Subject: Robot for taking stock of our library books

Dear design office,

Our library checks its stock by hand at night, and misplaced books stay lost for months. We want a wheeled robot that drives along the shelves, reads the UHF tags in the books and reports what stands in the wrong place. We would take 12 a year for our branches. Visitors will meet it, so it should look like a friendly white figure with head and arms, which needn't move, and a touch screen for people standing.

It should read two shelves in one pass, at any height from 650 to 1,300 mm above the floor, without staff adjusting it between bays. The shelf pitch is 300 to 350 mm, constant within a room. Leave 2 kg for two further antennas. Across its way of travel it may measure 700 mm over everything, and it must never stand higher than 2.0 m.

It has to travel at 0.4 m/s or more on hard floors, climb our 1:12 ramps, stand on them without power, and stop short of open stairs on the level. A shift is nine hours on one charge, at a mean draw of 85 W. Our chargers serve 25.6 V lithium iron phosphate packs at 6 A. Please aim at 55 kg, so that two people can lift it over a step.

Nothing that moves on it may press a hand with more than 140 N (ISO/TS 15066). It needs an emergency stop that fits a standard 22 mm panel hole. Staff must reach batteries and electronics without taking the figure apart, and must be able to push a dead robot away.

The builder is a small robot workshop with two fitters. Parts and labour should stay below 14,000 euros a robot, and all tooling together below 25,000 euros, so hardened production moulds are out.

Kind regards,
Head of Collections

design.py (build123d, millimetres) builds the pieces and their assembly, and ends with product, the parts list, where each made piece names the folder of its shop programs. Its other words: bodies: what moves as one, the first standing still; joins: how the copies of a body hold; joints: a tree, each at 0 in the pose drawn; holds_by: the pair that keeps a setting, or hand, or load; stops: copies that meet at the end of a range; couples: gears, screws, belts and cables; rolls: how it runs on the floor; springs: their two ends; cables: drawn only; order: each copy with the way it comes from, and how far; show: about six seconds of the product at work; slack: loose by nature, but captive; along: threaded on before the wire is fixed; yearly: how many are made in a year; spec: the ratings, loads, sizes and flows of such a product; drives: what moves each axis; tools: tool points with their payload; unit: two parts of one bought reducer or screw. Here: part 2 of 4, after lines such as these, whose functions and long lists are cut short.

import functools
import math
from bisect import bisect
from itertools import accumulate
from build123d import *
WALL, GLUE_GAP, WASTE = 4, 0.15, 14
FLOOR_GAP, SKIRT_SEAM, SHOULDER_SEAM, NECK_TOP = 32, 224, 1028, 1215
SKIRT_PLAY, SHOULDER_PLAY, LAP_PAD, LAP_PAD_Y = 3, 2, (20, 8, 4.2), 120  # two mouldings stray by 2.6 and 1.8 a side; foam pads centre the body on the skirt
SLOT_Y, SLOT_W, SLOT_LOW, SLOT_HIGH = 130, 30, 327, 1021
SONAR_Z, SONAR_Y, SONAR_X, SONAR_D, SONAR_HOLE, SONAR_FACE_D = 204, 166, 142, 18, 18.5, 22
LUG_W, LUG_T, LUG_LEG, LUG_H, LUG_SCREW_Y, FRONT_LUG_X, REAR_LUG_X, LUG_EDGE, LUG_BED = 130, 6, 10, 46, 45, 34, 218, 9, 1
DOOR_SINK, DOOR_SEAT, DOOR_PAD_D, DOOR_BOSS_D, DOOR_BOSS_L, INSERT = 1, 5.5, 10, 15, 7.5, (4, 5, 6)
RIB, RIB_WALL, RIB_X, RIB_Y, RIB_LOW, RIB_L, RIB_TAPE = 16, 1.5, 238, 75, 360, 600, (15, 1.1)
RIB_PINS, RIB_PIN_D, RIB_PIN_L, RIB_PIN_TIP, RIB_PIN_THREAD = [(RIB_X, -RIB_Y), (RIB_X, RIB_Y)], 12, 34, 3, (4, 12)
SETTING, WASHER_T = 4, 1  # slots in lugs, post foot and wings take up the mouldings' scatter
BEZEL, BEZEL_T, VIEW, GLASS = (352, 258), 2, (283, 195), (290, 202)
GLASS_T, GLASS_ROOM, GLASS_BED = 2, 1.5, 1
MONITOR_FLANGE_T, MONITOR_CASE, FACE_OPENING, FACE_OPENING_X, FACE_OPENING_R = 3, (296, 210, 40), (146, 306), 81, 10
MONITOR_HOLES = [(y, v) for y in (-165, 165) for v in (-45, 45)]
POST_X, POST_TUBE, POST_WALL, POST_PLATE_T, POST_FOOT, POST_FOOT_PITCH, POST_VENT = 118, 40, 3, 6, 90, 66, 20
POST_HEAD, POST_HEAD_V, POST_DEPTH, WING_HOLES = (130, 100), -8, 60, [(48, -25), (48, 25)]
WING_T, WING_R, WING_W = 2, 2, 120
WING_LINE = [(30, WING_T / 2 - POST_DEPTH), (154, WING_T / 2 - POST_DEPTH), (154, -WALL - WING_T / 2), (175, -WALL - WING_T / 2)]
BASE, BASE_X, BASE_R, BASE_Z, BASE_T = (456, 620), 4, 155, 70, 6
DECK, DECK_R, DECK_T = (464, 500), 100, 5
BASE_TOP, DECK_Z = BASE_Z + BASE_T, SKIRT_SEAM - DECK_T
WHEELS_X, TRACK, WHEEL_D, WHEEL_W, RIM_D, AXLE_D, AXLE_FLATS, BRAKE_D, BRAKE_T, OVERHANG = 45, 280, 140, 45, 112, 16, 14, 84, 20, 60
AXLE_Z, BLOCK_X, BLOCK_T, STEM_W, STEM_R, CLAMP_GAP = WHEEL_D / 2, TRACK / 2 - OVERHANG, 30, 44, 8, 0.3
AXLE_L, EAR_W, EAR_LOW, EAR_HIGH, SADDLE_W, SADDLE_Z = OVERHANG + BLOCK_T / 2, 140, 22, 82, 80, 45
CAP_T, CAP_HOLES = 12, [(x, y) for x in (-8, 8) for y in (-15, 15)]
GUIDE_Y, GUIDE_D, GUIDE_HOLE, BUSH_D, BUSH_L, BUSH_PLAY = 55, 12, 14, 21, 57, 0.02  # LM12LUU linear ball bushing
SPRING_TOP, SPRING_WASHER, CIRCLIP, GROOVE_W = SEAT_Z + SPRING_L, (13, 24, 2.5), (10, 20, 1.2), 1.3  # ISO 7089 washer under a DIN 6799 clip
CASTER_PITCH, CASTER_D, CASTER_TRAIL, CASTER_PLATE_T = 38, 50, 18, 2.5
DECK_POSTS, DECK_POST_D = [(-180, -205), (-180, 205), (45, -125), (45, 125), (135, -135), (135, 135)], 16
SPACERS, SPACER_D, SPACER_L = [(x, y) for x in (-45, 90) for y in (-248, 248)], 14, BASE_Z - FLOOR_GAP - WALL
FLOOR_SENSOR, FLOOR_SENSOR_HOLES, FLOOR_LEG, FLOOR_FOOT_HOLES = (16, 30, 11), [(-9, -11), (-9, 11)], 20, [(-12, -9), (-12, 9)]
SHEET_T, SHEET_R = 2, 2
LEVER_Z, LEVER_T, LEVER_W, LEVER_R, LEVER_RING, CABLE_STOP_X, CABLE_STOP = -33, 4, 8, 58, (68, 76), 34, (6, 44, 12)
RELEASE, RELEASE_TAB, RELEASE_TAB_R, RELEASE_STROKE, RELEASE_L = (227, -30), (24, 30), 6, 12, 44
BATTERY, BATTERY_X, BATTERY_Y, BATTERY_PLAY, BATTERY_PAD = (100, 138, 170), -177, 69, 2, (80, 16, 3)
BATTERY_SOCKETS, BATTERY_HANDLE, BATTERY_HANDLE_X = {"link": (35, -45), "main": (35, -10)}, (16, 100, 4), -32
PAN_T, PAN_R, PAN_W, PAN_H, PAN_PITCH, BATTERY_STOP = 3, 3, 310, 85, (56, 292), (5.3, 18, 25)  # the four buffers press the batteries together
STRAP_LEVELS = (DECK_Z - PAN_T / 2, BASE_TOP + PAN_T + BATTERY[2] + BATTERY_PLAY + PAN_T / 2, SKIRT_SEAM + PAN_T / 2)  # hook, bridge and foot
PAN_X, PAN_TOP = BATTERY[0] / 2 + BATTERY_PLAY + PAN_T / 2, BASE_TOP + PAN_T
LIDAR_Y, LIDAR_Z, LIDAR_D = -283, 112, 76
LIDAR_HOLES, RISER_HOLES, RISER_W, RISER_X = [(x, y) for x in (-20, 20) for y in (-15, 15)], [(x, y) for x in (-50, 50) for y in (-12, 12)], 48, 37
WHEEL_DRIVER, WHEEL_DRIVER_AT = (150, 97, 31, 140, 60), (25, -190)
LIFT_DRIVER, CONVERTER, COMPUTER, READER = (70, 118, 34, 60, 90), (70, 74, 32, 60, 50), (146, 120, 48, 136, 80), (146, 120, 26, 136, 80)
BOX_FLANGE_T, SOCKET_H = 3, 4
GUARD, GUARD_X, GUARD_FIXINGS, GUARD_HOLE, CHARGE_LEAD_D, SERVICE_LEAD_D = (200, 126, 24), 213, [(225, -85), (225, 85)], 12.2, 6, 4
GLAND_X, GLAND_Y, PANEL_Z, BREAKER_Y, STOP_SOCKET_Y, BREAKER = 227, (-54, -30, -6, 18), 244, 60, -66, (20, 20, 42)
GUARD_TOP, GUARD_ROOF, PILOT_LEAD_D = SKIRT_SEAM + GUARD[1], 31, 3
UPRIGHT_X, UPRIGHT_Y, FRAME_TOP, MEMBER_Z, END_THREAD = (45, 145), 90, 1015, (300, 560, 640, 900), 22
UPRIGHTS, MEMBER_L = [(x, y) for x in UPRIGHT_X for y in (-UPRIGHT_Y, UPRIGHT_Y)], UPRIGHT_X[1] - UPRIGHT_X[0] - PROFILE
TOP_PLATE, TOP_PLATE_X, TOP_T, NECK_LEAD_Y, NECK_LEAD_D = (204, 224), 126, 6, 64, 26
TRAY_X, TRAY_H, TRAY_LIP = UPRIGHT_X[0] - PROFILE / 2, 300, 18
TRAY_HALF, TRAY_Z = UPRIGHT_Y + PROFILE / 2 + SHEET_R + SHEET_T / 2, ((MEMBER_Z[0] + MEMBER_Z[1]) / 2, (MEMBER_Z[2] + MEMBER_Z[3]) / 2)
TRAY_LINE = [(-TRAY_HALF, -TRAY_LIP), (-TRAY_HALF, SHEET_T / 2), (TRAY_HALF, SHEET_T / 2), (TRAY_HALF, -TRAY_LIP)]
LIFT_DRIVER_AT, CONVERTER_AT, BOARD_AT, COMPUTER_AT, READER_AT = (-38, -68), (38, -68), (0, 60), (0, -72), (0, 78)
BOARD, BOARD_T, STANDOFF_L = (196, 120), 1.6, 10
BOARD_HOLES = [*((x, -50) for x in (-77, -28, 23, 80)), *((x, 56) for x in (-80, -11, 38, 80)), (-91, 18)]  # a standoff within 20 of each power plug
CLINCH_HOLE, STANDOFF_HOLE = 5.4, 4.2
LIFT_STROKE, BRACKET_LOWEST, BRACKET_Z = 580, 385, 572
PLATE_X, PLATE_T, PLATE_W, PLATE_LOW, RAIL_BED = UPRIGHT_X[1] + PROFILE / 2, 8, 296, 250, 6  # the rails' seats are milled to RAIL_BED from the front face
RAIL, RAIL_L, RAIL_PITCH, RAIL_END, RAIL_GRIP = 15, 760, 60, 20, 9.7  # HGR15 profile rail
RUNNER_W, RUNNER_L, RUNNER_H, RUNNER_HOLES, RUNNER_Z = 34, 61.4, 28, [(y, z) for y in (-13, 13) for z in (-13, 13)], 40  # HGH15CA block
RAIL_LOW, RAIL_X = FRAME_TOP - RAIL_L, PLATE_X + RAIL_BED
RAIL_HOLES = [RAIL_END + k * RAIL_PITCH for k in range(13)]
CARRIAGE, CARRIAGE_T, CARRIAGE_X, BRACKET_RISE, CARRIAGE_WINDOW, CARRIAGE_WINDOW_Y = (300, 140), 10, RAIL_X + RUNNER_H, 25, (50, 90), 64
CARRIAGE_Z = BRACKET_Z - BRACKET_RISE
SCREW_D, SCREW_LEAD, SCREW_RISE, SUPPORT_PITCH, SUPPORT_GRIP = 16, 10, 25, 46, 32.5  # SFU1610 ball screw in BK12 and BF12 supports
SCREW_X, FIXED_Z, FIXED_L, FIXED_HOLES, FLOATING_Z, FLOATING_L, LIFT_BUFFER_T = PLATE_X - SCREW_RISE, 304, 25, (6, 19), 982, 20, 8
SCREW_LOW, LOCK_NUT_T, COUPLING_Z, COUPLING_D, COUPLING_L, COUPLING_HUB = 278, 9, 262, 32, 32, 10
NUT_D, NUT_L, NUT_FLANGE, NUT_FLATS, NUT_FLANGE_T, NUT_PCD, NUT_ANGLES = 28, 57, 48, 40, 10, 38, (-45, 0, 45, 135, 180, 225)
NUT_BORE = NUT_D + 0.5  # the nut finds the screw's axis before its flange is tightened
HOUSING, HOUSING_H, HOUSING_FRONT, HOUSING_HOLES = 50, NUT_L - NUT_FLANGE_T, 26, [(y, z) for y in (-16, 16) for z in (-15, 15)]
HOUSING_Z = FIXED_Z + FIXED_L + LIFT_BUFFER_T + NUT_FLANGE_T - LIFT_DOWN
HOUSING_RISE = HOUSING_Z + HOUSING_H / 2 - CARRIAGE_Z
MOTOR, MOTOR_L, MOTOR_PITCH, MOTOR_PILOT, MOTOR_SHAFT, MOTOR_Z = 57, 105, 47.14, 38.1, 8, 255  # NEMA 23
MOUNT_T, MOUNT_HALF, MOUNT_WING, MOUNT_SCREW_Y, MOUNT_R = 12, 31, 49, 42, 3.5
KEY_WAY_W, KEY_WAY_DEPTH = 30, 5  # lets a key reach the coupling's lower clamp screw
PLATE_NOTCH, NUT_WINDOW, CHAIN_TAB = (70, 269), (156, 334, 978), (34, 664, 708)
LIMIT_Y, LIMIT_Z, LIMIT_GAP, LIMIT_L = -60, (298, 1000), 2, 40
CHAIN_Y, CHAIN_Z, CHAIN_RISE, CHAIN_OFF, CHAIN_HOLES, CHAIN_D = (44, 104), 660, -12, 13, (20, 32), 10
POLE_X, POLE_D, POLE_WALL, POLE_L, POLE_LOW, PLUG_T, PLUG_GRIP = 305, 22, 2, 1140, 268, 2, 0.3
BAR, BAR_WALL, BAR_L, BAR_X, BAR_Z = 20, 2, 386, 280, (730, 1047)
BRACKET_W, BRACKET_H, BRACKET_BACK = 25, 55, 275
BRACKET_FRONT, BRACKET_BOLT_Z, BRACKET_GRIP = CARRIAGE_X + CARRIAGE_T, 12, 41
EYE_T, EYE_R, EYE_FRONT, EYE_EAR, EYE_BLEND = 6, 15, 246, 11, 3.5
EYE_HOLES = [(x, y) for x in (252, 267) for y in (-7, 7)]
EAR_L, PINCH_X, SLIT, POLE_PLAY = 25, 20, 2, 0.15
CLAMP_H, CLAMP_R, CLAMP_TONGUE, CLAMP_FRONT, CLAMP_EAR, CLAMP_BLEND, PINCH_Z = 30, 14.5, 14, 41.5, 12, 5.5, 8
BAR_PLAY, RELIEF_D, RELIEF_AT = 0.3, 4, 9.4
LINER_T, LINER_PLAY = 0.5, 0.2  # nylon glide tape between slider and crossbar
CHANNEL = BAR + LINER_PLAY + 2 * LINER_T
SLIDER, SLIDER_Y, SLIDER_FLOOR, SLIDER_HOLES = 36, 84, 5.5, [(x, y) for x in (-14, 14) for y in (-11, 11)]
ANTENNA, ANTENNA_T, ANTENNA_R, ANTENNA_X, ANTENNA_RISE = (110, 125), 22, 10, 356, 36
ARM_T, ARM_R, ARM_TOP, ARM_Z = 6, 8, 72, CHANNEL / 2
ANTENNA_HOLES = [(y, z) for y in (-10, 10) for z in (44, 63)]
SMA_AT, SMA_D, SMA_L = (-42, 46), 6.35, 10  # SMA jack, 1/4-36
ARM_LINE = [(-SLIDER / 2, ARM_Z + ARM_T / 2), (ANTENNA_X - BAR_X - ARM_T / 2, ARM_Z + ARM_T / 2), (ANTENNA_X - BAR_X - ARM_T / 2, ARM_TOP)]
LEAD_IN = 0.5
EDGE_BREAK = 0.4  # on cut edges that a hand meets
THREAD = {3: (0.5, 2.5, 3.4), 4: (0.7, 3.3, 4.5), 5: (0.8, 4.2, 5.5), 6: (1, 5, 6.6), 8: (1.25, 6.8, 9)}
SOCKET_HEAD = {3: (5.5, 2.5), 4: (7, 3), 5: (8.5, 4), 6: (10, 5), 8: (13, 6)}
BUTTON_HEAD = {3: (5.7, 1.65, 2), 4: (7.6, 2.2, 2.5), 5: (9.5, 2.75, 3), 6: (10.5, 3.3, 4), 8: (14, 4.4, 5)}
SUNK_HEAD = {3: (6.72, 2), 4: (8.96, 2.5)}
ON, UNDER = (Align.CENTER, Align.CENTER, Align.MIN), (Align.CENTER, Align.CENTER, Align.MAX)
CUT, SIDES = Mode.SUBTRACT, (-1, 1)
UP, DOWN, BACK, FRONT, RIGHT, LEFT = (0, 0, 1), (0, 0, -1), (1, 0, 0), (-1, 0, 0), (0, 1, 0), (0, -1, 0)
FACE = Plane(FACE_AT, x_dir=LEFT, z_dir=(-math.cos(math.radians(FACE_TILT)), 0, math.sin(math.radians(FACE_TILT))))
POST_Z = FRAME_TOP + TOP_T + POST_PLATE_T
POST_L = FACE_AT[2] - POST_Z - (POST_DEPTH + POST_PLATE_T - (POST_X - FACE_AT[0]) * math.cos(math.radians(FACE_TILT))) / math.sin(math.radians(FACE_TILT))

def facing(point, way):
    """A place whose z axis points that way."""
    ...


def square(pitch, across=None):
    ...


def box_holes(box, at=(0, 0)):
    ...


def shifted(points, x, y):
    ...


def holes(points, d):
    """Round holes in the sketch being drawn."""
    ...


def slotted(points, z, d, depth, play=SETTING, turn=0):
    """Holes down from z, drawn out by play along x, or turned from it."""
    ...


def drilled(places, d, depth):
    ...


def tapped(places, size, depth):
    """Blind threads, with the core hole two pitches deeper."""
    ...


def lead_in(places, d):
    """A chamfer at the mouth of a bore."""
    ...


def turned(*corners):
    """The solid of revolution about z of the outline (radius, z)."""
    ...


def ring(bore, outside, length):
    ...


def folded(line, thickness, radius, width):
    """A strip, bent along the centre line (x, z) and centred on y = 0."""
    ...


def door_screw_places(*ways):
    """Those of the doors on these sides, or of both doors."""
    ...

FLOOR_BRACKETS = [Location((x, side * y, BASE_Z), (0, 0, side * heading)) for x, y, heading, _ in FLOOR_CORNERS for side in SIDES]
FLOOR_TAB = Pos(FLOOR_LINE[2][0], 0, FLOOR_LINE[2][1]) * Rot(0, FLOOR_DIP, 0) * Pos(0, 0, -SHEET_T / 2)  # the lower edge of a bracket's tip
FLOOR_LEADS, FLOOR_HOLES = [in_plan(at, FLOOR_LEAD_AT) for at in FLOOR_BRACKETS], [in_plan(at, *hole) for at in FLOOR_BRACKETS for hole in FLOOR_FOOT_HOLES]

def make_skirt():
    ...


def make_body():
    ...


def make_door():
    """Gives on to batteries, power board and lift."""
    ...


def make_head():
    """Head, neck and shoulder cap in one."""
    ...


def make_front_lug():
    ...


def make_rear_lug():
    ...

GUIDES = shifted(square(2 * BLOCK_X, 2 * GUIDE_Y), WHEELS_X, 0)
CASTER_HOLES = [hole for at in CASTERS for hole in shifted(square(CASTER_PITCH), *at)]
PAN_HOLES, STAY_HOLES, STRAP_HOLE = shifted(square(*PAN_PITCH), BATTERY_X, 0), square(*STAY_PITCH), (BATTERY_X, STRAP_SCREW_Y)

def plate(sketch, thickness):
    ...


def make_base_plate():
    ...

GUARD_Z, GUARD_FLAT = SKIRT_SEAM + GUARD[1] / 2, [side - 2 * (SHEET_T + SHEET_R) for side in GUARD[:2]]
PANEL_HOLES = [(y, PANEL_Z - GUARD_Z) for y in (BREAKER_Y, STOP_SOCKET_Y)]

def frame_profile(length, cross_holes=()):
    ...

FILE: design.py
def make_upright():
    return frame_profile(FRAME_TOP - SKIRT_SEAM, [z - SKIRT_SEAM for z in MEMBER_Z])


def make_cross_member():
    return frame_profile(MEMBER_L)


LUG_HOLES = [(x, y * LUG_SCREW_Y) for x in (FRONT_LUG_X, REAR_LUG_X) for y in SIDES]
POST_HOLES = shifted(square(POST_FOOT_PITCH), POST_X, 0)
NECK_LEADS = [(POST_X - 20, y * NECK_LEAD_Y) for y in SIDES]


def top_flat():
    with BuildSketch() as sketch:
        with Locations((TOP_PLATE_X, 0)):
            RectangleRounded(*TOP_PLATE, 14)
        holes(UPRIGHTS, THREAD[8][2])
        holes(LUG_HOLES + POST_HOLES, 5)
        holes(NECK_LEADS, NECK_LEAD_D)
    return sketch.sketch


def make_top_plate():
    return plate(top_flat(), TOP_T)


LOWER_CLINCH = box_holes(LIFT_DRIVER, LIFT_DRIVER_AT) + box_holes(CONVERTER, CONVERTER_AT)
UPPER_CLINCH = box_holes(COMPUTER, COMPUTER_AT) + box_holes(READER, READER_AT)
STANDOFFS, TRAY_HOLES = shifted(BOARD_HOLES, *BOARD_AT), square(2 * UPRIGHT_Y, MEMBER_Z[1] - MEMBER_Z[0])


def tray(clinch_nuts, standoffs):
    with BuildPart() as part:
        add(folded(TRAY_LINE, SHEET_T, SHEET_R, TRAY_H))
        for points, d in ((TRAY_HOLES, THREAD[8][2]), (clinch_nuts, CLINCH_HOLE), (standoffs, STANDOFF_HOLE)):
            if points:
                drilled([(x, y, SHEET_T) for x, y in points], d, SHEET_T)
    return part.part


def make_lower_tray():
    return tray(LOWER_CLINCH, STANDOFFS)


def make_upper_tray():
    return tray(UPPER_CLINCH, [])


def make_power_board():
    with BuildPart() as part:
        with BuildSketch():
            Rectangle(*BOARD)
            holes(BOARD_HOLES, 3.2)
        extrude(amount=BOARD_T)
    return part.part


def post_foot_flat():
    with BuildSketch() as sketch:
        RectangleRounded(POST_FOOT, POST_FOOT, 8)
        with Locations(*square(POST_FOOT_PITCH)):
            SlotCenterToCenter(SETTING, THREAD[5][2], mode=CUT)
        Circle(POST_VENT / 2, mode=CUT)
    return sketch.sketch


def make_post_foot():
    return plate(post_foot_flat(), POST_PLATE_T)


def make_post_tube():
    with BuildPart() as part:
        with BuildSketch():
            RectangleRounded(POST_TUBE, POST_TUBE, 2 * POST_WALL)
            RectangleRounded(POST_TUBE - 2 * POST_WALL, POST_TUBE - 2 * POST_WALL, POST_WALL, mode=CUT)
        extrude(amount=POST_L + POST_TUBE)
        split(bisect_by=Plane((0, 0, POST_L), z_dir=FACE.z_dir), keep=Keep.BOTTOM)
    return part.part


POST_HEAD_HOLES = [(side * y, v) for side in SIDES for y, v in WING_HOLES]
WING_CLINCH = [(y, v) for y, v in MONITOR_HOLES if y > 0]


def post_head_flat():
    with BuildSketch() as sketch:
        with Locations((0, POST_HEAD_V)):
            RectangleRounded(*POST_HEAD, 8)
        holes(POST_HEAD_HOLES, 5)
    return sketch.sketch


def make_post_head():
    return plate(post_head_flat(), POST_PLATE_T)


def make_screen_wing():
    """Reaches from the post to the back of the head's face, which the monitor's screws draw against it."""
    with BuildPart() as part:
        add(folded(WING_LINE, WING_T, WING_R, WING_W))
        add(slotted(WING_HOLES, WING_T - POST_DEPTH, THREAD[5][2], WING_T, turn=90), mode=CUT)
        drilled([(y, v, -WALL) for y, v in WING_CLINCH], CLINCH_HOLE, WING_T)
    return part.part


def bezel_flat():
    with BuildSketch() as sketch:
        RectangleRounded(*BEZEL, 4)
        RectangleRounded(*VIEW, 1, mode=CUT)
    return sketch.sketch


def make_bezel():
    with BuildPart() as part:
        extrude(bezel_flat(), BEZEL_T)
        chamfer(part.edges().group_by(Axis.Z)[-1], EDGE_BREAK)
    return part.part


# ---- Lift

PLATE_M4 = [(y * SLOT_Y, RAIL_LOW + z) for y in SIDES for z in RAIL_HOLES]
PLATE_M6 = [(y * SUPPORT_PITCH / 2, z) for y in SIDES for z in (*(FIXED_Z + z for z in FIXED_HOLES), FLOATING_Z + FLOATING_L / 2)]
PLATE_M3 = [(CHAIN_Y[0], CHAIN_Z + z) for z in CHAIN_HOLES]
MOUNT_HOLES = [(y * MOUNT_SCREW_Y, MOTOR_Z + MOUNT_T / 2) for y in SIDES]
MEMBER_HOLES = [(y * UPRIGHT_Y, z) for y in SIDES for z in MEMBER_Z]


def lift_flat():
    """Drawn in y and height above the floor."""
    with BuildSketch() as sketch:
        with Locations((0, (PLATE_LOW + FRAME_TOP) / 2)):
            RectangleRounded(PLATE_W, FRAME_TOP - PLATE_LOW, 4)
        with Locations((0, PLATE_NOTCH[1] - 20)):
            RectangleRounded(PLATE_NOTCH[0], 40, 3, mode=CUT)
        with Locations((0, (NUT_WINDOW[1] + NUT_WINDOW[2]) / 2)):
            RectangleRounded(NUT_WINDOW[0], NUT_WINDOW[2] - NUT_WINDOW[1], 10, mode=CUT)
        with Locations(CHAIN_TAB[:2]):
            RectangleRounded(UPRIGHT_Y - CHAIN_TAB[0], CHAIN_TAB[2] - CHAIN_TAB[1], 6, align=(Align.MIN, Align.MIN))
        holes(MEMBER_HOLES, THREAD[8][2])
    return sketch.sketch


RAIL_SHOULDER, LIMIT_HOLES = SLOT_Y - RAIL / 2, [(LIMIT_Y, z) for z in LIMIT_Z]


def make_lift_plate():
    """Each rail is pressed against the shoulder of its seat."""
    with BuildPart() as part:
        extrude(lift_flat(), PLATE_T)
        with Locations(*((y * (RAIL_SHOULDER + RAIL), (PLATE_LOW + FRAME_TOP) / 2, RAIL_BED) for y in SIDES)):
            Box(2 * RAIL, FRAME_TOP - PLATE_LOW, PLATE_T, align=ON, mode=CUT)
        for points, d in ((PLATE_M3, 3), (PLATE_M4, 4), (PLATE_M6, 6), (MOUNT_HOLES, THREAD[5][2]), (LIMIT_HOLES, 12)):
            drilled([(y, z, PLATE_T) for y, z in points], d, PLATE_T)
    return part.part


def mount_outline():
    with BuildSketch() as sketch:
        RectangleRounded(2 * MOUNT_HALF, 2 * MOUNT_HALF, 2)
        with Locations((SCREW_RISE, 0)):
            Rectangle(22, 2 * MOUNT_WING, align=(Align.MAX, Align.CENTER))
        fillet([v for v in sketch.vertices() if abs(abs(v.Y) - MOUNT_HALF) < 0.01 and 0 < v.X < SCREW_RISE + 0.01], MOUNT_R)
    return sketch.sketch


def make_motor_mount():
    with BuildPart() as part:
        extrude(mount_outline(), MOUNT_T)
        drilled([(0, 0, MOUNT_T)], MOTOR_PILOT + 0.05, MOUNT_T)
        lead_in([facing((0, 0, 0), DOWN)], MOTOR_PILOT + 0.05)
        with Locations((0, 0, MOUNT_T)):
            Box(MOUNT_HALF, KEY_WAY_W, KEY_WAY_DEPTH, align=(Align.MAX, Align.CENTER, Align.MAX), mode=CUT)
        drilled([(x, y, MOUNT_T) for x, y in square(MOTOR_PITCH)], 4, MOUNT_T)
        tapped([facing((SCREW_RISE, y, MOUNT_T / 2), BACK) for y, _ in MOUNT_HOLES], 5, 12)
    return part.part


NUT_HOLES = [(NUT_PCD / 2 * math.cos(math.radians(a)), NUT_PCD / 2 * math.sin(math.radians(a))) for a in NUT_ANGLES]
HOUSING_BACK = CARRIAGE_X - SCREW_X


def make_nut_housing():
    with BuildPart() as part:
        with Locations((-HOUSING_FRONT, 0, 0)):
            Box(HOUSING_FRONT + HOUSING_BACK, HOUSING, HOUSING_H, align=(Align.MIN, Align.CENTER, Align.MIN))
        drilled([(0, 0, HOUSING_H)], NUT_BORE, HOUSING_H)
        lead_in([facing((0, 0, 0), DOWN)], NUT_BORE)
        tapped([facing((x, y, 0), DOWN) for x, y in NUT_HOLES], 5, 12)
        tapped([facing((HOUSING_BACK, y, HOUSING_H / 2 + z), BACK) for y, z in HOUSING_HOLES], 5, 12)
    return part.part


RUNNERS = [(y * SLOT_Y, z * RUNNER_Z) for y in SIDES for z in SIDES]
CARRIAGE_M4 = [hole for at in RUNNERS for hole in shifted(RUNNER_HOLES, *at)]
CARRIAGE_M5 = shifted(HOUSING_HOLES, 0, HOUSING_RISE)
CARRIAGE_M6 = [(y * SLOT_Y, BRACKET_RISE + z * BRACKET_BOLT_Z) for y in SIDES for z in SIDES]
CARRIAGE_M3 = [(CHAIN_Y[1], CHAIN_RISE + z) for z in CHAIN_HOLES]
COUNTERBORE_D, COUNTERBORE_DEPTH = 8, 4.5


def carriage_outline():
    with BuildSketch() as sketch:
        RectangleRounded(*CARRIAGE, 6)
        with Locations(*((y * CARRIAGE_WINDOW_Y, 0) for y in SIDES)):
            RectangleRounded(*CARRIAGE_WINDOW, 10, mode=CUT)
    return sketch.sketch


def make_carriage():
    with BuildPart() as part:
        extrude(carriage_outline(), CARRIAGE_T)
        for points, d, depth in ((CARRIAGE_M4, THREAD[4][2], CARRIAGE_T), (CARRIAGE_M4, COUNTERBORE_D, COUNTERBORE_DEPTH), (CARRIAGE_M5, THREAD[5][2], CARRIAGE_T), (CARRIAGE_M6, 6, CARRIAGE_T), (CARRIAGE_M3, 3, CARRIAGE_T)):
            drilled([(y, z, CARRIAGE_T) for y, z in points], d, depth)
    return part.part


# ---- Mast

BRACKET_L, BRACKET_BORE = BRACKET_BACK - BRACKET_FRONT, 11


def make_bracket():
    """Reaches from the carriage through the slot; its two bolts go in from outside."""
    with BuildPart() as part:
        Box(BRACKET_L, BRACKET_W, BRACKET_H, align=(Align.MIN, Align.CENTER, Align.CENTER))
        bolts = [facing((BRACKET_L, 0, z * BRACKET_BOLT_Z), BACK) for z in SIDES]
        drilled(bolts, THREAD[6][2], BRACKET_L)
        drilled(bolts, BRACKET_BORE, BRACKET_L - BRACKET_GRIP)
        tapped([facing((x - BRACKET_FRONT, y, z * BRACKET_H / 2), (0, 0, z)) for x, y in EYE_HOLES for z in SIDES], 3, 7)
    return part.part


def split_eye(radius, tongue, front, ear, blend):
    """The outline of a ring round the pole, with a tongue toward the robot and an ear for the pinch screws."""
    with BuildSketch() as sketch:
        Circle(radius)
        Rectangle(front, tongue, align=(Align.MAX, Align.CENTER))
        Rectangle(EAR_L, ear, align=(Align.MIN, Align.CENTER))
        fillet([v for v in sketch.vertices() if abs(math.hypot(v.X, v.Y) - radius) < 0.01], blend)
    return sketch.sketch


def pinch(ear, height, levels, side):
    """Bores and slits the eye, and drills for M3 pinch screws that go in from that side."""
    Cylinder((POLE_D + POLE_PLAY) / 2, height, mode=CUT)
    lead_in([facing((0, 0, z * height / 2), (0, 0, z)) for z in SIDES], POLE_D + POLE_PLAY)
    Box(EAR_L, SLIT, height, align=(Align.MIN, Align.CENTER, Align.CENTER), mode=CUT)
    places = [facing((PINCH_X, side * ear / 2, z), (0, side, 0)) for z in levels]
    drilled(places, 3, ear)
    drilled(places, THREAD[3][2], ear / 2)


def eye_outline():
    return split_eye(EYE_R, BRACKET_W, POLE_X - EYE_FRONT, EYE_EAR, EYE_BLEND)


def make_eye_plate():
    with BuildPart() as part:
        extrude(eye_outline(), EYE_T / 2, both=True)
        pinch(EYE_EAR, EYE_T, [0], -1)
        drilled([(x - POLE_X, y, EYE_T / 2) for x, y in EYE_HOLES], THREAD[3][2], EYE_T)
    return part.part


def clamp_outline():
    return split_eye(CLAMP_R, CLAMP_TONGUE, CLAMP_FRONT, CLAMP_EAR, CLAMP_BLEND)


def make_cross_clamp():
    with BuildPart() as part:
        extrude(clamp_outline(), CLAMP_H / 2, both=True)
        pinch(CLAMP_EAR, CLAMP_H, (-PINCH_Z, PINCH_Z), 1)
        with BuildSketch(Plane.XZ):
            with Locations((BAR_X - POLE_X, 0)):
                Rectangle(BAR + BAR_PLAY, BAR + BAR_PLAY)
                with Locations(*square(2 * RELIEF_AT)):
                    Circle(RELIEF_D / 2)
        extrude(amount=CLAMP_R, both=True, mode=CUT)
        drilled([facing((-CLAMP_FRONT, 0, 0), FRONT)], 4, BAR / 2)  # set screw
    return part.part


def make_pole():
    return ring(POLE_D - 2 * POLE_WALL, POLE_D, POLE_L)


def make_crossbar():
    with BuildPart() as part:
        with BuildSketch():
            RectangleRounded(BAR, BAR, 1)
            Rectangle(BAR - 2 * BAR_WALL, BAR - 2 * BAR_WALL, mode=CUT)
        extrude(amount=BAR_L / 2, both=True)
    return part.part


def make_slider():
    with BuildPart() as part:
        with Locations((0, 0, ARM_Z)):
            Box(SLIDER, SLIDER, CHANNEL + SLIDER_FLOOR, align=UNDER)
            Box(CHANNEL, SLIDER, CHANNEL, align=UNDER, mode=CUT)
        tapped([(x, y, ARM_Z) for x, y in SLIDER_HOLES], 3, 9)
    return part.part

def make_antenna_arm():
    """Closes the slider over the crossbar, takes the knob's thread and carries the antenna."""
    with BuildPart() as part:
        add(folded(ARM_LINE, ARM_T, ARM_R, SLIDER))
        drilled([(0, 0, ARM_Z + ARM_T)], 6, ARM_T)
        with Locations(*((x, y, ARM_Z + ARM_T) for x, y in SLIDER_HOLES)):
            CounterSinkHole(THREAD[3][2] / 2, SUNK_HEAD[3][0] / 2, ARM_T, 90)
        drilled([facing((ANTENNA_X - BAR_X, y, z), BACK) for y, z in ANTENNA_HOLES], THREAD[4][2], ARM_T)
    return part.part


# ---- Bought parts

def with_socket(solid, top, key, depth):
    with BuildPart() as part:
        add(solid)
        with BuildSketch(Plane.XY.offset(top)):
            RegularPolygon(key / 2, 6, major_radius=False)
        extrude(amount=-depth, mode=CUT)
    return part.part


def shank(d, length):
    tip = min(0.12 * d, 0.6)
    return (0, -length), (d / 2 - tip, -length), (d / 2, tip - length)


def make_socket_screw(d, length):
    head, key = SOCKET_HEAD[d]
    return with_socket(turned(*shank(d, length), (d / 2, 0), (head / 2, 0), (head / 2, 0.9 * d), (head / 2 - 0.1 * d, d), (0, d)), d, key, 0.55 * d)


def make_button_screw(d, length):
    head, high, key = BUTTON_HEAD[d]
    return with_socket(turned(*shank(d, length), (d / 2, 0), (head / 2, 0), (head / 2, 0.15 * high), (0.42 * head, 0.6 * high), (0.65 * key, high), (0, high)), high, key, 0.6 * high)


def make_sunk_screw(d, length):
    head, key = SUNK_HEAD[d]
    return with_socket(turned(*shank(d, length), (d / 2, (d - head) / 2), (head / 2, 0), (0, 0)), 0, key, 0.4 * d)


def make_set_screw(d, length):
    return with_socket(turned(*shank(d, length), (d / 2, 0), (0, 0)), 0, d / 2, 0.55 * d)


def make_nut(d, flats, high):
    with BuildPart() as part:
        with BuildSketch():
            RegularPolygon(flats / 2, 6, major_radius=False)
            Circle(d / 2, mode=CUT)
        extrude(amount=high)
    return part.part


def make_clinch_nut():
    return turned((2, -0.9), (CLINCH_HOLE / 2, -0.9), (CLINCH_HOLE / 2, 0), (3.95, 0), (3.95, 2), (2, 2))


def make_insert():
    bore, outside, length = INSERT
    return turned((bore / 2, -length), (outside / 2, -length), (outside / 2, 0), (bore / 2, 0))


def make_circlip():
    with BuildPart() as part:
        add(ring(*CIRCLIP))
        Box(CIRCLIP[1], CIRCLIP[0] - 1, CIRCLIP[2], align=(Align.MIN, Align.CENTER, Align.MIN), mode=CUT)
    return part.part


def make_bush():
    bore, r = GUIDE_D / 2 + 0.03, BUSH_D / 2
    return turned((bore, 0), (r - LEAD_IN, 0), (r, LEAD_IN), (r, BUSH_L - LEAD_IN), (r - LEAD_IN, BUSH_L), (bore, BUSH_L))


def make_hub_stator():
    """Axle with its flats and lead bore, and the wound stator; z = 0 is the middle of the wheel."""
    with BuildPart() as part:
        add(turned((3, -AXLE_L), (AXLE_D / 2, -AXLE_L), (AXLE_D / 2, -15), (11, -15), (11, -4), (30, -4), (30, -12), (47, -12), (47, 12), (30, 12), (30, 4), (11, 4), (11, 15), (AXLE_D / 2, 15), (AXLE_D / 2, 20), (0, 20), (0, -20), (3, -20)))
        with Locations(*((0, y * AXLE_FLATS, -AXLE_L) for y in SIDES)):
            Box(2 * AXLE_D, AXLE_FLATS, BLOCK_T + 1, align=ON, mode=CUT)
    return part.part


def make_hub_rotor():
    half, bore = WHEEL_W / 2, AXLE_D / 2 + 0.05
    with BuildPart() as part:
        add(turned((bore, -half), (20, -half), (24, 3 - half), (50, 3 - half), (52, -half), (RIM_D / 2, -half), (RIM_D / 2, half), (52, half), (50, half - 3), (24, half - 3), (20, half), (0, half), (0, 20.5),
                   (bore, 20.5), (bore, 15.05), (16, 15.05), (18, 16), (48, 16), (48, -16), (18, -16), (16, -15.05), (bore, -15.05)))
    return part.part


def make_wheel_brake():
    """Magnet housing and cover, with a stop for the release cable's sheath; they are fast to the axle, and the friction disc inside turns with the wheel."""
    r, face = BRAKE_D / 2, -WHEEL_W / 2 - 0.5
    with BuildPart() as part:
        add(turned((AXLE_D / 2, face), (r, face), (r, face - BRAKE_T + 2), (r - 2, face - BRAKE_T), (AXLE_D / 2, face - BRAKE_T)))
        with Locations((CABLE_STOP_X, LEVER_R + LEVER_W / 2, LEVER_Z)):
            Box(*CABLE_STOP, align=(Align.CENTER, Align.MAX, Align.CENTER))
        add(ring(LEVER_RING[0] - 0.1, BRAKE_D + 1, LEVER_T + 0.2).moved(Pos(0, 0, LEVER_Z - LEVER_T / 2 - 0.1)), mode=CUT)
        drilled([facing((CABLE_STOP_X + CABLE_STOP[0] / 2, LEVER_R, LEVER_Z), BACK)], 3, CABLE_STOP[0])
    return part.part


def make_brake_lever():
    """Turns a ball ramp, which lifts the brake's armature against its springs."""
    with BuildPart() as part:
        with BuildSketch(Plane.XY.offset(LEVER_Z)):
            Circle(LEVER_RING[1] / 2)
            SlotCenterPoint((0, LEVER_R / 2), (0, LEVER_R), LEVER_W)
            Circle(LEVER_RING[0] / 2, mode=CUT)
            holes([(0, LEVER_R)], 4)
        extrude(amount=LEVER_T / 2, both=True)
    return part.part


def make_release_barrel():
    """z = 0 is the face of the panel."""
    return turned((4.5, -RELEASE_L), (5.5, -RELEASE_L), (6, 0.5 - RELEASE_L), (6, 0), (8, 0), (8, 7), (7, 8), (3.05, 8), (3.05, -4), (4.5, -4))


def make_release_knob():
    collar = -4 - RELEASE_STROKE
    return turned((0, collar - 4), (4.4, collar - 4), (4.4, collar), (3, collar), (3, 8), (6, 8), (6, 18), (11, 22), (11, 27), (9, 29), (0, 29))


def make_tyre():
    with BuildPart() as part:
        add(ring(RIM_D, WHEEL_D, WHEEL_W).moved(Pos(0, 0, -WHEEL_W / 2)))
        fillet(part.edges().filter_by(GeomType.CIRCLE).group_by(SortBy.RADIUS)[-1], 9)
    return part.part


def make_caster_plate():
    with BuildPart() as part:
        with BuildSketch():
            RectangleRounded(50, 50, 5)
            holes(square(CASTER_PITCH), THREAD[5][2])
        extrude(amount=-CASTER_PLATE_T)
        add(turned((0, -CASTER_PLATE_T), (16, -CASTER_PLATE_T), (16, -8), (5, -8), (5, -12.1), (9, -12.1), (9, -14), (0, -14)))
    return part.part


def make_caster_fork():
    axle = (CASTER_TRAIL, CASTER_D / 2 - BASE_Z)
    with BuildPart() as part:
        with BuildSketch(Plane.YZ.offset(11), Plane.YZ.offset(-13)):
            Polygon((-11, -12), (axle[0] - 6, axle[1] - 7), (axle[0] + 8, axle[1] - 7), (axle[0] + 8, axle[1] + 8), (11, -12), align=None)
        extrude(amount=2)
        add(ring(10.1, 35, 3.95).moved(Pos(0, 0, -12)))
        with Locations(facing((0, *axle), BACK)):
            Cylinder(3, 27)
    return part.part


def make_caster_wheel():
    with BuildPart() as part:
        add(ring(6.1, CASTER_D, 21.6).moved(Pos(0, 0, -10.8)))
        fillet(part.edges().filter_by(GeomType.CIRCLE).group_by(SortBy.RADIUS)[-1], 4)
    return part.part


def make_battery():
    """Its handle lies flat on the lid."""
    with BuildPart() as part:
        Box(*BATTERY, align=ON)
        fillet(part.edges(), 4)
        with Locations(*((x, y, BATTERY[2]) for x, y in BATTERY_SOCKETS.values())):
            Box(10, 18, SOCKET_H, align=ON)
        with Locations((BATTERY_HANDLE_X, 0, BATTERY[2])):
            Box(*BATTERY_HANDLE, align=ON)
            Box(BATTERY_HANDLE[0], BATTERY_HANDLE[1] - 20, BATTERY_HANDLE[2] / 2, align=ON, mode=CUT)
    return part.part


def make_box(box, sockets, fins=0):
    """A flanged case of bought electronics, with its sockets on the lid."""
    length, width, height = box[:3]
    with BuildPart() as part:
        with BuildSketch():
            RectangleRounded(length, width, 3)
            holes(box_holes(box), THREAD[4][2])
        extrude(amount=BOX_FLANGE_T)
        Box(length - 20, width, height, align=ON)
        if fins:
            with Locations((0, 0, height)), GridLocations((length - 28) / fins, 0, fins, 1):
                Box((length - 28) / fins / 2, width, 6, align=UNDER, mode=CUT)
        with Locations(*((x, y, height + SOCKET_H) for x, y in sockets.values())):
            Box(13, 10, SOCKET_H + 6, align=UNDER)
    return part.part


def make_lidar():
    r = LIDAR_D / 2
    with BuildPart() as part:
        add(turned((0, 0), (r - 2, 0), (r, 2), (r, 6), (r - 3, 9), (r - 3, 19), (r - 4, 19), (r - 4, 20), (r - 2, 20), (r - 2, 37), (r - 6, 41), (0, 41)))
        drilled([facing((x, y, 0), DOWN) for x, y in LIDAR_HOLES], 3, 6)
    return part.part


def make_sonar():
    return turned((0, -18), (SONAR_D / 2 - 0.5, -18), (SONAR_D / 2, -17), (SONAR_D / 2, 0), (SONAR_FACE_D / 2, 0), (SONAR_FACE_D / 2 - 0.7, 1.2), (8, 1.2), (7.7, 0.8), (0, 0.8))


def make_power_button():
    return turned((0, -26), (6, -26), (6, -16), (8, -16), (8, 0), (9, 0), (8.5, 1.5), (6.6, 1.5), (6.6, -3), (0, -3))


def make_button_cap():
    return turned((0, -3), (6.5, -3), (6.5, 0.6), (6, 1), (0, 1))


def make_stop_collar():
    return turned((0, -22), (11, -22), (11, 0), (14.5, 0), (14.5, 9), (0, 9))


def make_stop_head():
    return turned((0, 9), (14, 9), (14, 17), (20, 20), (20, 25), (18, 27), (10, 28.5), (0, 29))


def make_stop_contacts():
    """Fixing nut and two opening contacts."""
    with BuildPart() as part:
        add(ring(22, 28, 18.8).moved(Pos(0, 0, -23)))
        with Locations((0, 0, -23)):
            Box(30, 30, 26, align=UNDER)
    return part.part


def make_rail():
    with BuildPart() as part:
        with BuildSketch():
            Rectangle(RAIL, RAIL, align=(Align.MIN, Align.CENTER))
            with Locations(*((9, y * RAIL / 2) for y in SIDES)):
                Rectangle(4, 3, mode=CUT)
        extrude(amount=RAIL_L)
        places = [facing((RAIL, 0, z), BACK) for z in RAIL_HOLES]
        drilled(places, THREAD[4][2], RAIL)
        drilled(places, 7.5, RAIL - RAIL_GRIP)
    return part.part


def make_runner():
    with BuildPart() as part:
        with BuildSketch():
            with Locations((4.3, 0)):
                Rectangle(RUNNER_H - 4.3, RUNNER_W, align=(Align.MIN, Align.CENTER))
            Rectangle(RAIL + 0.05, RAIL + 0.1, align=(Align.MIN, Align.CENTER), mode=CUT)
            with Locations(*((9, y * (RAIL / 2 + 0.05)) for y in SIDES)):
                Rectangle(3.9, 3)
        extrude(amount=RUNNER_L / 2, both=True)
        drilled([facing((RUNNER_H, y, z), BACK) for y, z in RUNNER_HOLES], 4, 5)
    return part.part


def make_ball_screw():
    lock, shoulder, top = (z - SCREW_LOW for z in (FIXED_Z - LOCK_NUT_T - 1, FIXED_Z + FIXED_L, FLOATING_Z))
    return turned((0, 0), (4.5, 0), (5, 0.5), (5, lock), (6, lock), (6, shoulder), (SCREW_D / 2, shoulder), (SCREW_D / 2, top), (5, top), (5, top + FLOATING_L - 0.5), (4.5, top + FLOATING_L), (0, top + FLOATING_L))


def make_ball_nut():
    with BuildPart() as part:
        with BuildSketch():
            Circle(NUT_FLANGE / 2)
            Rectangle(NUT_FLANGE, NUT_FLATS, mode=Mode.INTERSECT)
            holes(NUT_HOLES, THREAD[5][2])
        extrude(amount=-NUT_FLANGE_T)
        Cylinder(NUT_D / 2, NUT_L - NUT_FLANGE_T, align=ON)
        Hole(SCREW_D / 2 + 0.05)
    return part.part


def make_support(length, levels, bearing):
    """The housing of a screw support with the outer rings of its bearings."""
    with BuildPart() as part:
        with BuildSketch():
            with Locations((SCREW_RISE, 0)):
                Rectangle(SUPPORT_GRIP, 60, align=(Align.MAX, Align.CENTER))
                Rectangle(43, 34, align=(Align.MAX, Align.CENTER))
        extrude(amount=length)
        add(make_bearing(length, 0, bearing, 0.05), mode=CUT)
        drilled([facing((SCREW_RISE, y * SUPPORT_PITCH / 2, z), BACK) for y in SIDES for z in levels], THREAD[6][2], 43)
    return part.part


def make_bearing(length, bore, outside, play=0):
    """The turning part of a support: sleeve, inner rings and balls."""
    sleeve, race, a, b = 9 + play, outside / 2 + play, 4 - play, length - 4 + play
    return turned((bore / 2, 0), (sleeve, 0), (sleeve, a), (race, a), (race, b), (sleeve, b), (sleeve, length), (bore / 2, length))


def make_coupling():
    """Two clamp hubs with a steel bellows between them; both clamp screws face the front."""
    r, hub = COUPLING_D / 2, COUPLING_HUB
    folds = [(r - (1 if k % 2 else 4), hub + (COUPLING_L - 2 * hub) * k / 8) for k in range(9)]
    with BuildPart() as part:
        add(turned((MOTOR_SHAFT / 2, 0), (r, 0), (r, hub), *folds, (r, COUPLING_L - hub), (r, COUPLING_L), (5, COUPLING_L), (5, COUPLING_L / 2), (MOTOR_SHAFT / 2, COUPLING_L / 2)))
        drilled([facing((-r, 10, z), FRONT) for z in (hub / 2, COUPLING_L - hub / 2)], 6, 10)
    return part.part


def make_motor_case():
    """Stator, spring-applied brake and encoder cover, one below the other."""
    with BuildPart() as part:
        with BuildSketch():
            RectangleRounded(MOTOR, MOTOR, 4)
            holes(square(MOTOR_PITCH), 5)
        extrude(amount=-5)
        with BuildSketch(Plane.XY.offset(-5)):
            Rectangle(MOTOR, MOTOR)
            with Locations(*square(MOTOR)):
                RectangleRounded(20, 20, 4.5, mode=CUT)
        extrude(amount=-51)
        add(turned((0, -MOTOR_L), (22, -MOTOR_L), (24, 2 - MOTOR_L), (24, -88), (27, -88), (27, -56), (0, -56)))
        Cylinder(MOTOR_PILOT / 2, 1.6, align=ON)
        add(make_motor_rotor(0.1), mode=CUT)
    return part.part


def make_motor_rotor(play=0):
    r = MOTOR_SHAFT / 2 + play
    return turned((0, -99 - play), (r, -99 - play), (r, -76 - play), (20 + play, -76 - play), (20 + play, -72 + play), (r, -72 + play), (r, -48 - play), (17 + play, -48 - play), (17 + play, -14 + play), (r, -14 + play), (r, 20.5), (r - 0.5, 21), (0, 21))


def make_barrel_sensor(length):
    """An M12 sensor; z = 0 is its face."""
    return turned((0, -length), (6, -length), (6, -1), (5, 0), (0, 0))


def make_floor_sensor():
    """It looks along x; the origin is the upper edge of its face."""
    with BuildPart() as part:
        Box(*FLOOR_SENSOR, align=(Align.MAX, Align.CENTER, Align.MAX))
        fillet(part.edges().filter_by(Axis.Z), 2)
        drilled([(x, y, 0) for x, y in FLOOR_SENSOR_HOLES], THREAD[3][2], FLOOR_SENSOR[2])
        drilled([facing((0, 0, -FLOOR_SENSOR[2] / 2), BACK)], 8, 0.5)
    return part.part


def make_breaker():
    """z = 0 is the back of the panel."""
    with BuildPart() as part:
        Box(*BREAKER, align=UNDER)
        add(turned((0, 0), (6, 0), (6, 10), (4, 10), (4, 18), (5.5, 19), (5.5, 24), (0, 24)))
    return part.part


def make_stop_socket():
    """z = 0 is the back of the panel."""
    with BuildPart() as part:
        add(make_nut(4, 17, 4).moved(Pos(0, 0, -4)))
        add(turned((0, -12), (5, -12), (5, 0), (6, 0), (6, 16), (0, 16)))
    return part.part


def make_stop_plug():
    """z = 0 is the end of the socket; its lead leaves along y."""
    with BuildPart() as part:
        add(turned((6, -7), (7.5, -7), (7.5, 3), (6.5, 3), (6.5, 13), (5, 15), (0, 15), (0, 0), (6, 0)))
        with Locations(facing((0, 0, 9), RIGHT)):
            Cone(5.5, 4, 28, align=ON)
    return part.part


def make_gland():
    with BuildPart() as part:
        add(make_nut(7, 15, 3.5))
        add(turned((3.5, -8), (6, -8), (6, 5.5), (8.35, 5.5), (8.35, 16), (6, 22), (3.5, 22)))
    return part.part


def make_slider_liner():
    with BuildPart() as part:
        Box(CHANNEL, SLIDER, CHANNEL)
        with Locations((0, 0, LINER_T)):
            Box(CHANNEL - 2 * LINER_T, SLIDER, CHANNEL, mode=CUT)
    return part.part


def make_arm_liner():
    with BuildPart() as part:
        Box(BAR - 1, SLIDER, LINER_T, align=UNDER)
        Hole(4)
    return part.part


def make_chain_end():
    """z is the way out of its mounting face, y the way along the chain."""
    with BuildPart() as part:
        Box(14, 24, CHAIN_OFF + 7, align=ON)
        Box(14, CHAIN_HOLES[1] + 6, 3, align=(Align.CENTER, Align.MIN, Align.MIN))
        drilled([facing((0, 12, CHAIN_OFF), RIGHT)], CHAIN_D + 0.5, 24)
        drilled([(0, y, 3) for y in CHAIN_HOLES], THREAD[3][2], 3)
    return part.part


def make_pole_plug():
    return turned((0, -12), (POLE_D / 2 - POLE_WALL - 0.5, -12), (POLE_D / 2 - POLE_WALL + PLUG_GRIP, -10), (POLE_D / 2 - POLE_WALL + PLUG_GRIP, 0), (POLE_D / 2, 0), (POLE_D / 2, 1), (POLE_D / 2 - 1, PLUG_T), (0, PLUG_T))


def make_bar_plug():
    with BuildPart() as part:
        with BuildSketch():
            RectangleRounded(BAR, BAR, 1)
        extrude(amount=PLUG_T)
        Box(BAR - 2 * (BAR_WALL - PLUG_GRIP), BAR - 2 * (BAR_WALL - PLUG_GRIP), 12, align=UNDER)
    return part.part


def make_hole_plug():
    return turned((0, -5), (BRACKET_BORE / 2 - 0.5, -5), (BRACKET_BORE / 2 + 0.15, -4), (BRACKET_BORE / 2 + 0.15, -1), (BRACKET_BORE / 2, 0), (0, 0))


def make_knob():
    """z = 0 is the tip of its stud."""
    with BuildPart() as part:
        add(turned(*shank(6, 0), (3, 10), (6.5, 10), (6.5, 17), (12.5, 18), (12.5, 24), (11, 25.5), (0, 25.5)))
        with PolarLocations(14, 6):
            Cylinder(4, 30, align=ON, mode=CUT)
    return part.part


def make_antenna():
    with BuildPart() as part:
        with BuildSketch():
            RectangleRounded(*ANTENNA, ANTENNA_R)
        extrude(amount=ANTENNA_T)
        fillet(part.edges().group_by(Axis.Z)[-1], 3)
        drilled([facing((y, z - ANTENNA_RISE, 0), DOWN) for y, z in ANTENNA_HOLES], 4, 8)
        with Locations((SMA_AT[0], SMA_AT[1] - ANTENNA_RISE, 0)):
            Cylinder(SMA_D / 2, SMA_L, align=UNDER)
    return part.part


def make_sma_plug():
    with BuildPart() as part:
        add(make_nut(SMA_D, 8, 5).moved(Pos(0, 0, -5)))
        add(turned((0, 0), (3.9, 0), (3.9, 3), (2.2, 3), (2.2, 8), (0, 8)))
    return part.part


def make_monitor():
    with BuildPart() as part:
        with BuildSketch():
            RectangleRounded(BEZEL[0] - 2, BEZEL[1] - 2, 4)
        extrude(amount=MONITOR_FLANGE_T)
        Box(*MONITOR_CASE, align=UNDER)
        with Locations((0, 0, MONITOR_FLANGE_T)):
            Box(*(side + 2 * GLASS_ROOM for side in GLASS), GLASS_T + GLASS_BED, align=UNDER, mode=CUT)
            with Locations(*MONITOR_HOLES):
                CounterSinkHole(THREAD[4][2] / 2, SUNK_HEAD[4][0] / 2, MONITOR_FLANGE_T, 90)
    return part.part


def make_glass():
    with BuildPart() as part:
        Box(*GLASS, GLASS_T, align=ON)
    return part.part


def make_glass_bed():
    with BuildPart() as part:
        with BuildSketch():
            Rectangle(*GLASS)
            Rectangle(*VIEW, mode=CUT)
        extrude(amount=GLASS_BED)
    return part.part


def make_battery_pad():
    """z = 0 is its sticky face."""
    with BuildPart() as part:
        Box(*BATTERY_PAD, align=ON)
    return part.part


def make_lap_pad():
    """z = 0 is its sticky face; the body's rim slides down its bevel."""
    with BuildPart() as part:
        Box(*LAP_PAD, align=ON)
        chamfer(part.edges().group_by(Axis.Z)[-1].sort_by(Axis.Y)[-1], SKIRT_PLAY)
    return part.part


def make_rib_tape():
    with BuildPart() as part:
        Box(RIB_TAPE[1], RIB_TAPE[0], RIB_L, align=(Align.MIN, Align.CENTER, Align.MIN))
    return part.part


def make_grommet(d, thickness):
    hole = d / 2
    return turned((hole - 3, -2), (hole, -2), (hole + 1, 0), (hole, 0), (hole, thickness), (hole + 3, thickness), (hole + 3, thickness + 2), (hole - 3, thickness + 2))


def make_plug(width, length, thick, nose, fixing_holes=()):
    """A loose connector; its lead comes in at y = 0 and it hangs toward -y."""
    with BuildPart() as part:
        Box(width, length, thick, align=(Align.CENTER, Align.MAX, Align.CENTER))
        fillet(part.edges().filter_by(Axis.Y), thick / 6)
        with Locations((0, -length, 0)):
            Box(*nose, align=(Align.CENTER, Align.MAX, Align.CENTER))
        for y in fixing_holes:
            with Locations((0, y, thick / 2)):
                CounterBoreHole(1.8, 3.5, 2.5, thick)
    return part.part


# ---- Places

def upright_plane(x):
    """For a flat piece drawn in y and z that stands at x and grows toward the back."""
    return Plane.YZ.offset(x).location


def screws(points, z, way):
    return [facing((x, y, z), way) for x, y in points]


def on(place, points, z, flip=False):
    return [place * Location((x, y, z), (180 * flip, 0, 0)) for x, y in points]


WHEELS = [Location((WHEELS_X, 0, AXLE_Z), (0, 0, turn)) for turn in (180, 0)]  # front, rear
BLOCKS = [at * Pos(BLOCK_X, 0, 0) for at in WHEELS]
HUBS = [at * facing((TRACK / 2, 0, 0), BACK) for at in WHEELS]
GUARD_AT = Pos(0, 0, GUARD_Z) * upright_plane(GUARD_X)
BREAKER_AT, STOP_SOCKET_AT = on(GUARD_AT, PANEL_HOLES, 0)
RELEASE_AT = Pos(*RELEASE, SKIRT_SEAM + SHEET_T)
FLOOR_SENSORS = [at * FLOOR_TAB for at in FLOOR_BRACKETS]
LOWER_TRAY, UPPER_TRAY = (Plane((TRAY_X, 0, z), x_dir=LEFT, z_dir=FRONT).location for z in TRAY_Z)
LIFT_PLATE, CARRIAGE_AT = upright_plane(PLATE_X), Pos(0, 0, CARRIAGE_Z) * upright_plane(CARRIAGE_X)
SCREW_AXIS = Pos(SCREW_X, 0, 0)
WINGS = [FACE.location * Rot(0, 0, turn) for turn in (0, 180)]
EYES = [Pos(POLE_X, y * SLOT_Y, BRACKET_Z + z * (BRACKET_H + EYE_T) / 2) for y in SIDES for z in SIDES]
CLAMPS = [Pos(POLE_X, y * SLOT_Y, z) for z in BAR_Z for y in SIDES]
SLIDERS = [Pos(BAR_X, SLIDER_Y, z) for z in BAR_Z]
ANTENNAS = [Pos(0, SLIDER_Y, z + ANTENNA_RISE) * upright_plane(ANTENNA_X) for z in BAR_Z]
CHAIN_ENDS = [LIFT_PLATE * Pos(CHAIN_Y[0], CHAIN_Z, PLATE_T), CARRIAGE_AT * Location((CHAIN_Y[1], CHAIN_RISE, 0), (0, 180, 0))]
# Foam strips: for each battery one inside each of the pan's walls, then one under the strap
BATTERY_PADS = ([facing((BATTERY_X + x * (PAN_X - PAN_T / 2), y * BATTERY_Y, BASE_TOP + PAN_H - 12), (-x, 0, 0)) for x in SIDES for y in SIDES]
                + [Plane((BATTERY_X, y * BATTERY_Y, STRAP_LEVELS[1] - PAN_T / 2), x_dir=RIGHT, z_dir=DOWN).location for y in SIDES])
SLOT_WASHERS = (screws(LUG_HOLES, FRAME_TOP + TOP_T + LUG_T, UP) + screws(POST_HOLES, POST_Z, UP) + [p for at in WINGS for p in on(at, WING_HOLES, WING_T - POST_DEPTH)]
                + screws(STAY_HOLES, SKIRT_SEAM + DECK_T, UP))
SWITCH_NUTS = on(LIFT_PLATE, LIMIT_HOLES, PLATE_T) + on(GUARD_AT, PANEL_HOLES, SHEET_T) + screws([RELEASE], DECK_Z, DOWN)
CLINCH_NUTS = (on(LOWER_TRAY, LOWER_CLINCH, 0, True) + on(UPPER_TRAY, UPPER_CLINCH, 0, True) + [p for at in WINGS for p in on(at, WING_CLINCH, -WALL - WING_T, True)]
               + screws(GUARD_FIXINGS, SKIRT_SEAM + SHEET_T, UP))
LIMIT_FACE = CARRIAGE_X - LIMIT_GAP
# The leads that hang from the service opening: x, y, z of each plug's neck, how far it leans and how far it is twisted
CHARGE_PLUG, SERVICE_HUB, SERVICE_PLUGS = (272, 3, 165, 20, -35), (282, 14, 296, 18, -35), [(264, -43, 92, -6, -35), (276, -51, 52, -14, -35)]


def hanging(x, y, z, lean, twist):
    return Location((x, y, z), (0, 0, twist)) * upright_plane(0) * Rot(0, 0, lean)


# Screws: standard, thread, length, places. All go in with medium threadlocker.
SCREWS = {
    "Caster screw": ("ISO7380", 5, 8, screws(CASTER_HOLES, BASE_Z - CASTER_PLATE_T, DOWN)),
    "Spacer screw": ("ISO4762", 5, 16, screws(SPACERS, BASE_TOP, UP)),
    "Skirt screw": ("ISO7380", 5, 12, screws(SPACERS, FLOOR_GAP - WASHER_T, DOWN)),
    "Cap screw": ("ISO4762", 5, 25, [p for at in BLOCKS for p in on(at, CAP_HOLES, -AXLE_FLATS / 2 - CAP_T, True)]),
    "Base screw": ("ISO4762", 6, 16, screws(GUIDES + DECK_POSTS, BASE_Z, DOWN)),
    "Deck screw": ("ISO4762", 6, 16, screws(GUIDES + DECK_POSTS, SKIRT_SEAM, UP)),
    "Pan screw": ("ISO4762", 5, 35, screws(PAN_HOLES, PAN_TOP + BATTERY_STOP[2], UP)),
    "Strap screw": ("ISO4762", 6, 10, screws([STRAP_HOLE], SKIRT_SEAM + PAN_T, UP)),
    "Foot screw": ("ISO7380", 4, 8, screws(FLOOR_HOLES, BASE_Z - SHEET_T, DOWN)),
    "Sensor screw": ("ISO7380", 3, 14, [p for at in FLOOR_SENSORS for p in on(at, FLOOR_SENSOR_HOLES, -FLOOR_SENSOR[2], True)]),
    "Pin screw": ("ISO7380", 4, 12, screws(RIB_PINS, GUARD_TOP - SHEET_T, DOWN)),
    "Door screw": ("ISO7380", 4, 10, [at * Pos(0, 0, -DOOR_SINK) for at in door_screw_places()]),
    "Driver screw": ("ISO4762", 4, 8, screws(box_holes(WHEEL_DRIVER, WHEEL_DRIVER_AT), BASE_TOP + BOX_FLANGE_T, UP)),
    "Riser screw": ("ISO4762", 4, 8, screws(shifted(RISER_HOLES, 0, LIDAR_Y), BASE_TOP + SHEET_T, UP)),
    "Lidar screw": ("ISO7380", 3, 6, screws(shifted(LIDAR_HOLES, 0, LIDAR_Y), LIDAR_Z - SHEET_T, DOWN)),
    "Guard screw": ("ISO7380", 4, 10, screws(GUARD_FIXINGS, DECK_Z, DOWN)),
    "Stay screw": ("ISO4762", 5, 12, screws(STAY_HOLES, SKIRT_SEAM + DECK_T + WASHER_T, UP)),
    "Upright screw": ("ISO7380", 8, 25, screws(UPRIGHTS, DECK_Z, DOWN) + screws(UPRIGHTS, FRAME_TOP + TOP_T, UP)),

    "Tray screw": ("ISO7380", 8, 50, [facing((TRAY_X - SHEET_T, y, z), FRONT) for y, z in MEMBER_HOLES]),
    "Plate screw": ("ISO7380", 8, 50, on(LIFT_PLATE, MEMBER_HOLES, PLATE_T)),
    "Box screw": ("ISO4762", 4, 8, on(LOWER_TRAY, LOWER_CLINCH, SHEET_T + BOX_FLANGE_T) + on(UPPER_TRAY, UPPER_CLINCH, SHEET_T + BOX_FLANGE_T)),
    "Board screw": ("ISO7380", 3, 8, on(LOWER_TRAY, STANDOFFS, STANDOFF_L + BOARD_T)),
    "Rail screw": ("ISO4762", 4, 16, on(LIFT_PLATE, PLATE_M4, RAIL_BED + RAIL_GRIP)),
    "Support screw": ("ISO4762", 6, 40, on(LIFT_PLATE, PLATE_M6, -SUPPORT_GRIP, True)),
    "Flange screw": ("ISO4762", 5, 20, on(SCREW_AXIS, NUT_HOLES, HOUSING_Z - NUT_FLANGE_T, True)),
    "Motor screw": ("ISO4762", 4, 16, on(SCREW_AXIS, square(MOTOR_PITCH), MOTOR_Z - 5, True)),
    "Mount screw": ("ISO4762", 5, 16, on(LIFT_PLATE, MOUNT_HOLES, PLATE_T)),
    "Runner screw": ("ISO4762", 4, 10, on(CARRIAGE_AT, CARRIAGE_M4, CARRIAGE_T - COUNTERBORE_DEPTH)),
    "Housing screw": ("ISO4762", 5, 20, on(CARRIAGE_AT, CARRIAGE_M5, CARRIAGE_T)),
    "Chain screw": ("ISO7380", 3, 8, [p for at in CHAIN_ENDS for p in on(at, [(0, y) for y in CHAIN_HOLES], 3)]),
    "Lug screw": ("ISO7380", 5, 12, screws(LUG_HOLES, FRAME_TOP + TOP_T + LUG_T + WASHER_T, UP)),
    "Post screw": ("ISO4762", 5, 12, screws(POST_HOLES, POST_Z + WASHER_T, UP)),
    "Wing screw": ("ISO7380", 5, 10, [p for at in WINGS for p in on(at, WING_HOLES, WING_T + WASHER_T - POST_DEPTH)]),
    "Monitor screw": ("ISO10642", 4, 12, on(FACE.location, MONITOR_HOLES, MONITOR_FLANGE_T)),
    "Bracket bolt": ("ISO4762", 6, 50, on(CARRIAGE_AT, CARRIAGE_M6, CARRIAGE_T + BRACKET_GRIP)),
    "Eye screw": ("ISO4762", 3, 12, [p for y in SIDES for z in SIDES for p in screws(shifted(EYE_HOLES, 0, y * SLOT_Y), BRACKET_Z + z * (BRACKET_H / 2 + EYE_T), (0, 0, z))]),
    "Eye pinch screw": ("ISO4762", 3, 10, [at * facing((PINCH_X, -EYE_EAR / 2, 0), LEFT) for at in EYES]),
    "Clamp pinch screw": ("ISO4762", 3, 12, [at * facing((PINCH_X, CLAMP_EAR / 2, z * PINCH_Z), RIGHT) for at in CLAMPS for z in SIDES]),
    "Set screw": ("ISO4026", 4, 6, [at * facing((BAR_X - BAR / 2 - 6 - POLE_X, 0, 0), FRONT) for at in CLAMPS]),
    "Slider screw": ("ISO10642", 3, 12, [p for at in SLIDERS for p in on(at, SLIDER_HOLES, ARM_Z + ARM_T)]),
    "Antenna screw": ("ISO7380", 4, 12, [at * facing((ANTENNA_X - BAR_X - ARM_T, y, z), FRONT) for at in SLIDERS for y, z in ANTENNA_HOLES]),
}


def screws_named(name):
    standard, d, length, places = SCREWS[name]
    screw = {"ISO4762": make_socket_screw, "ISO7380": make_button_screw, "ISO10642": make_sunk_screw, "ISO4026": make_set_screw}[standard](d, length)
    return copies(screw, places)


def copies(piece, places):
    return [at * piece for at in places]


if __name__ == "__main__":
    assembly = Compound(children=[
        Pos(0, 0, BASE_Z) * make_base_plate(),  # Base plate-1
        Location() * make_skirt(),  # Skirt-1
        Location() * make_body(),  # Body-1
        Location() * make_head(),  # Head-1
        Location() * make_front_lug(),  # Front lug-1
        Location() * make_rear_lug(),  # Rear lug-1
        Location() * make_door(),  # Door-1
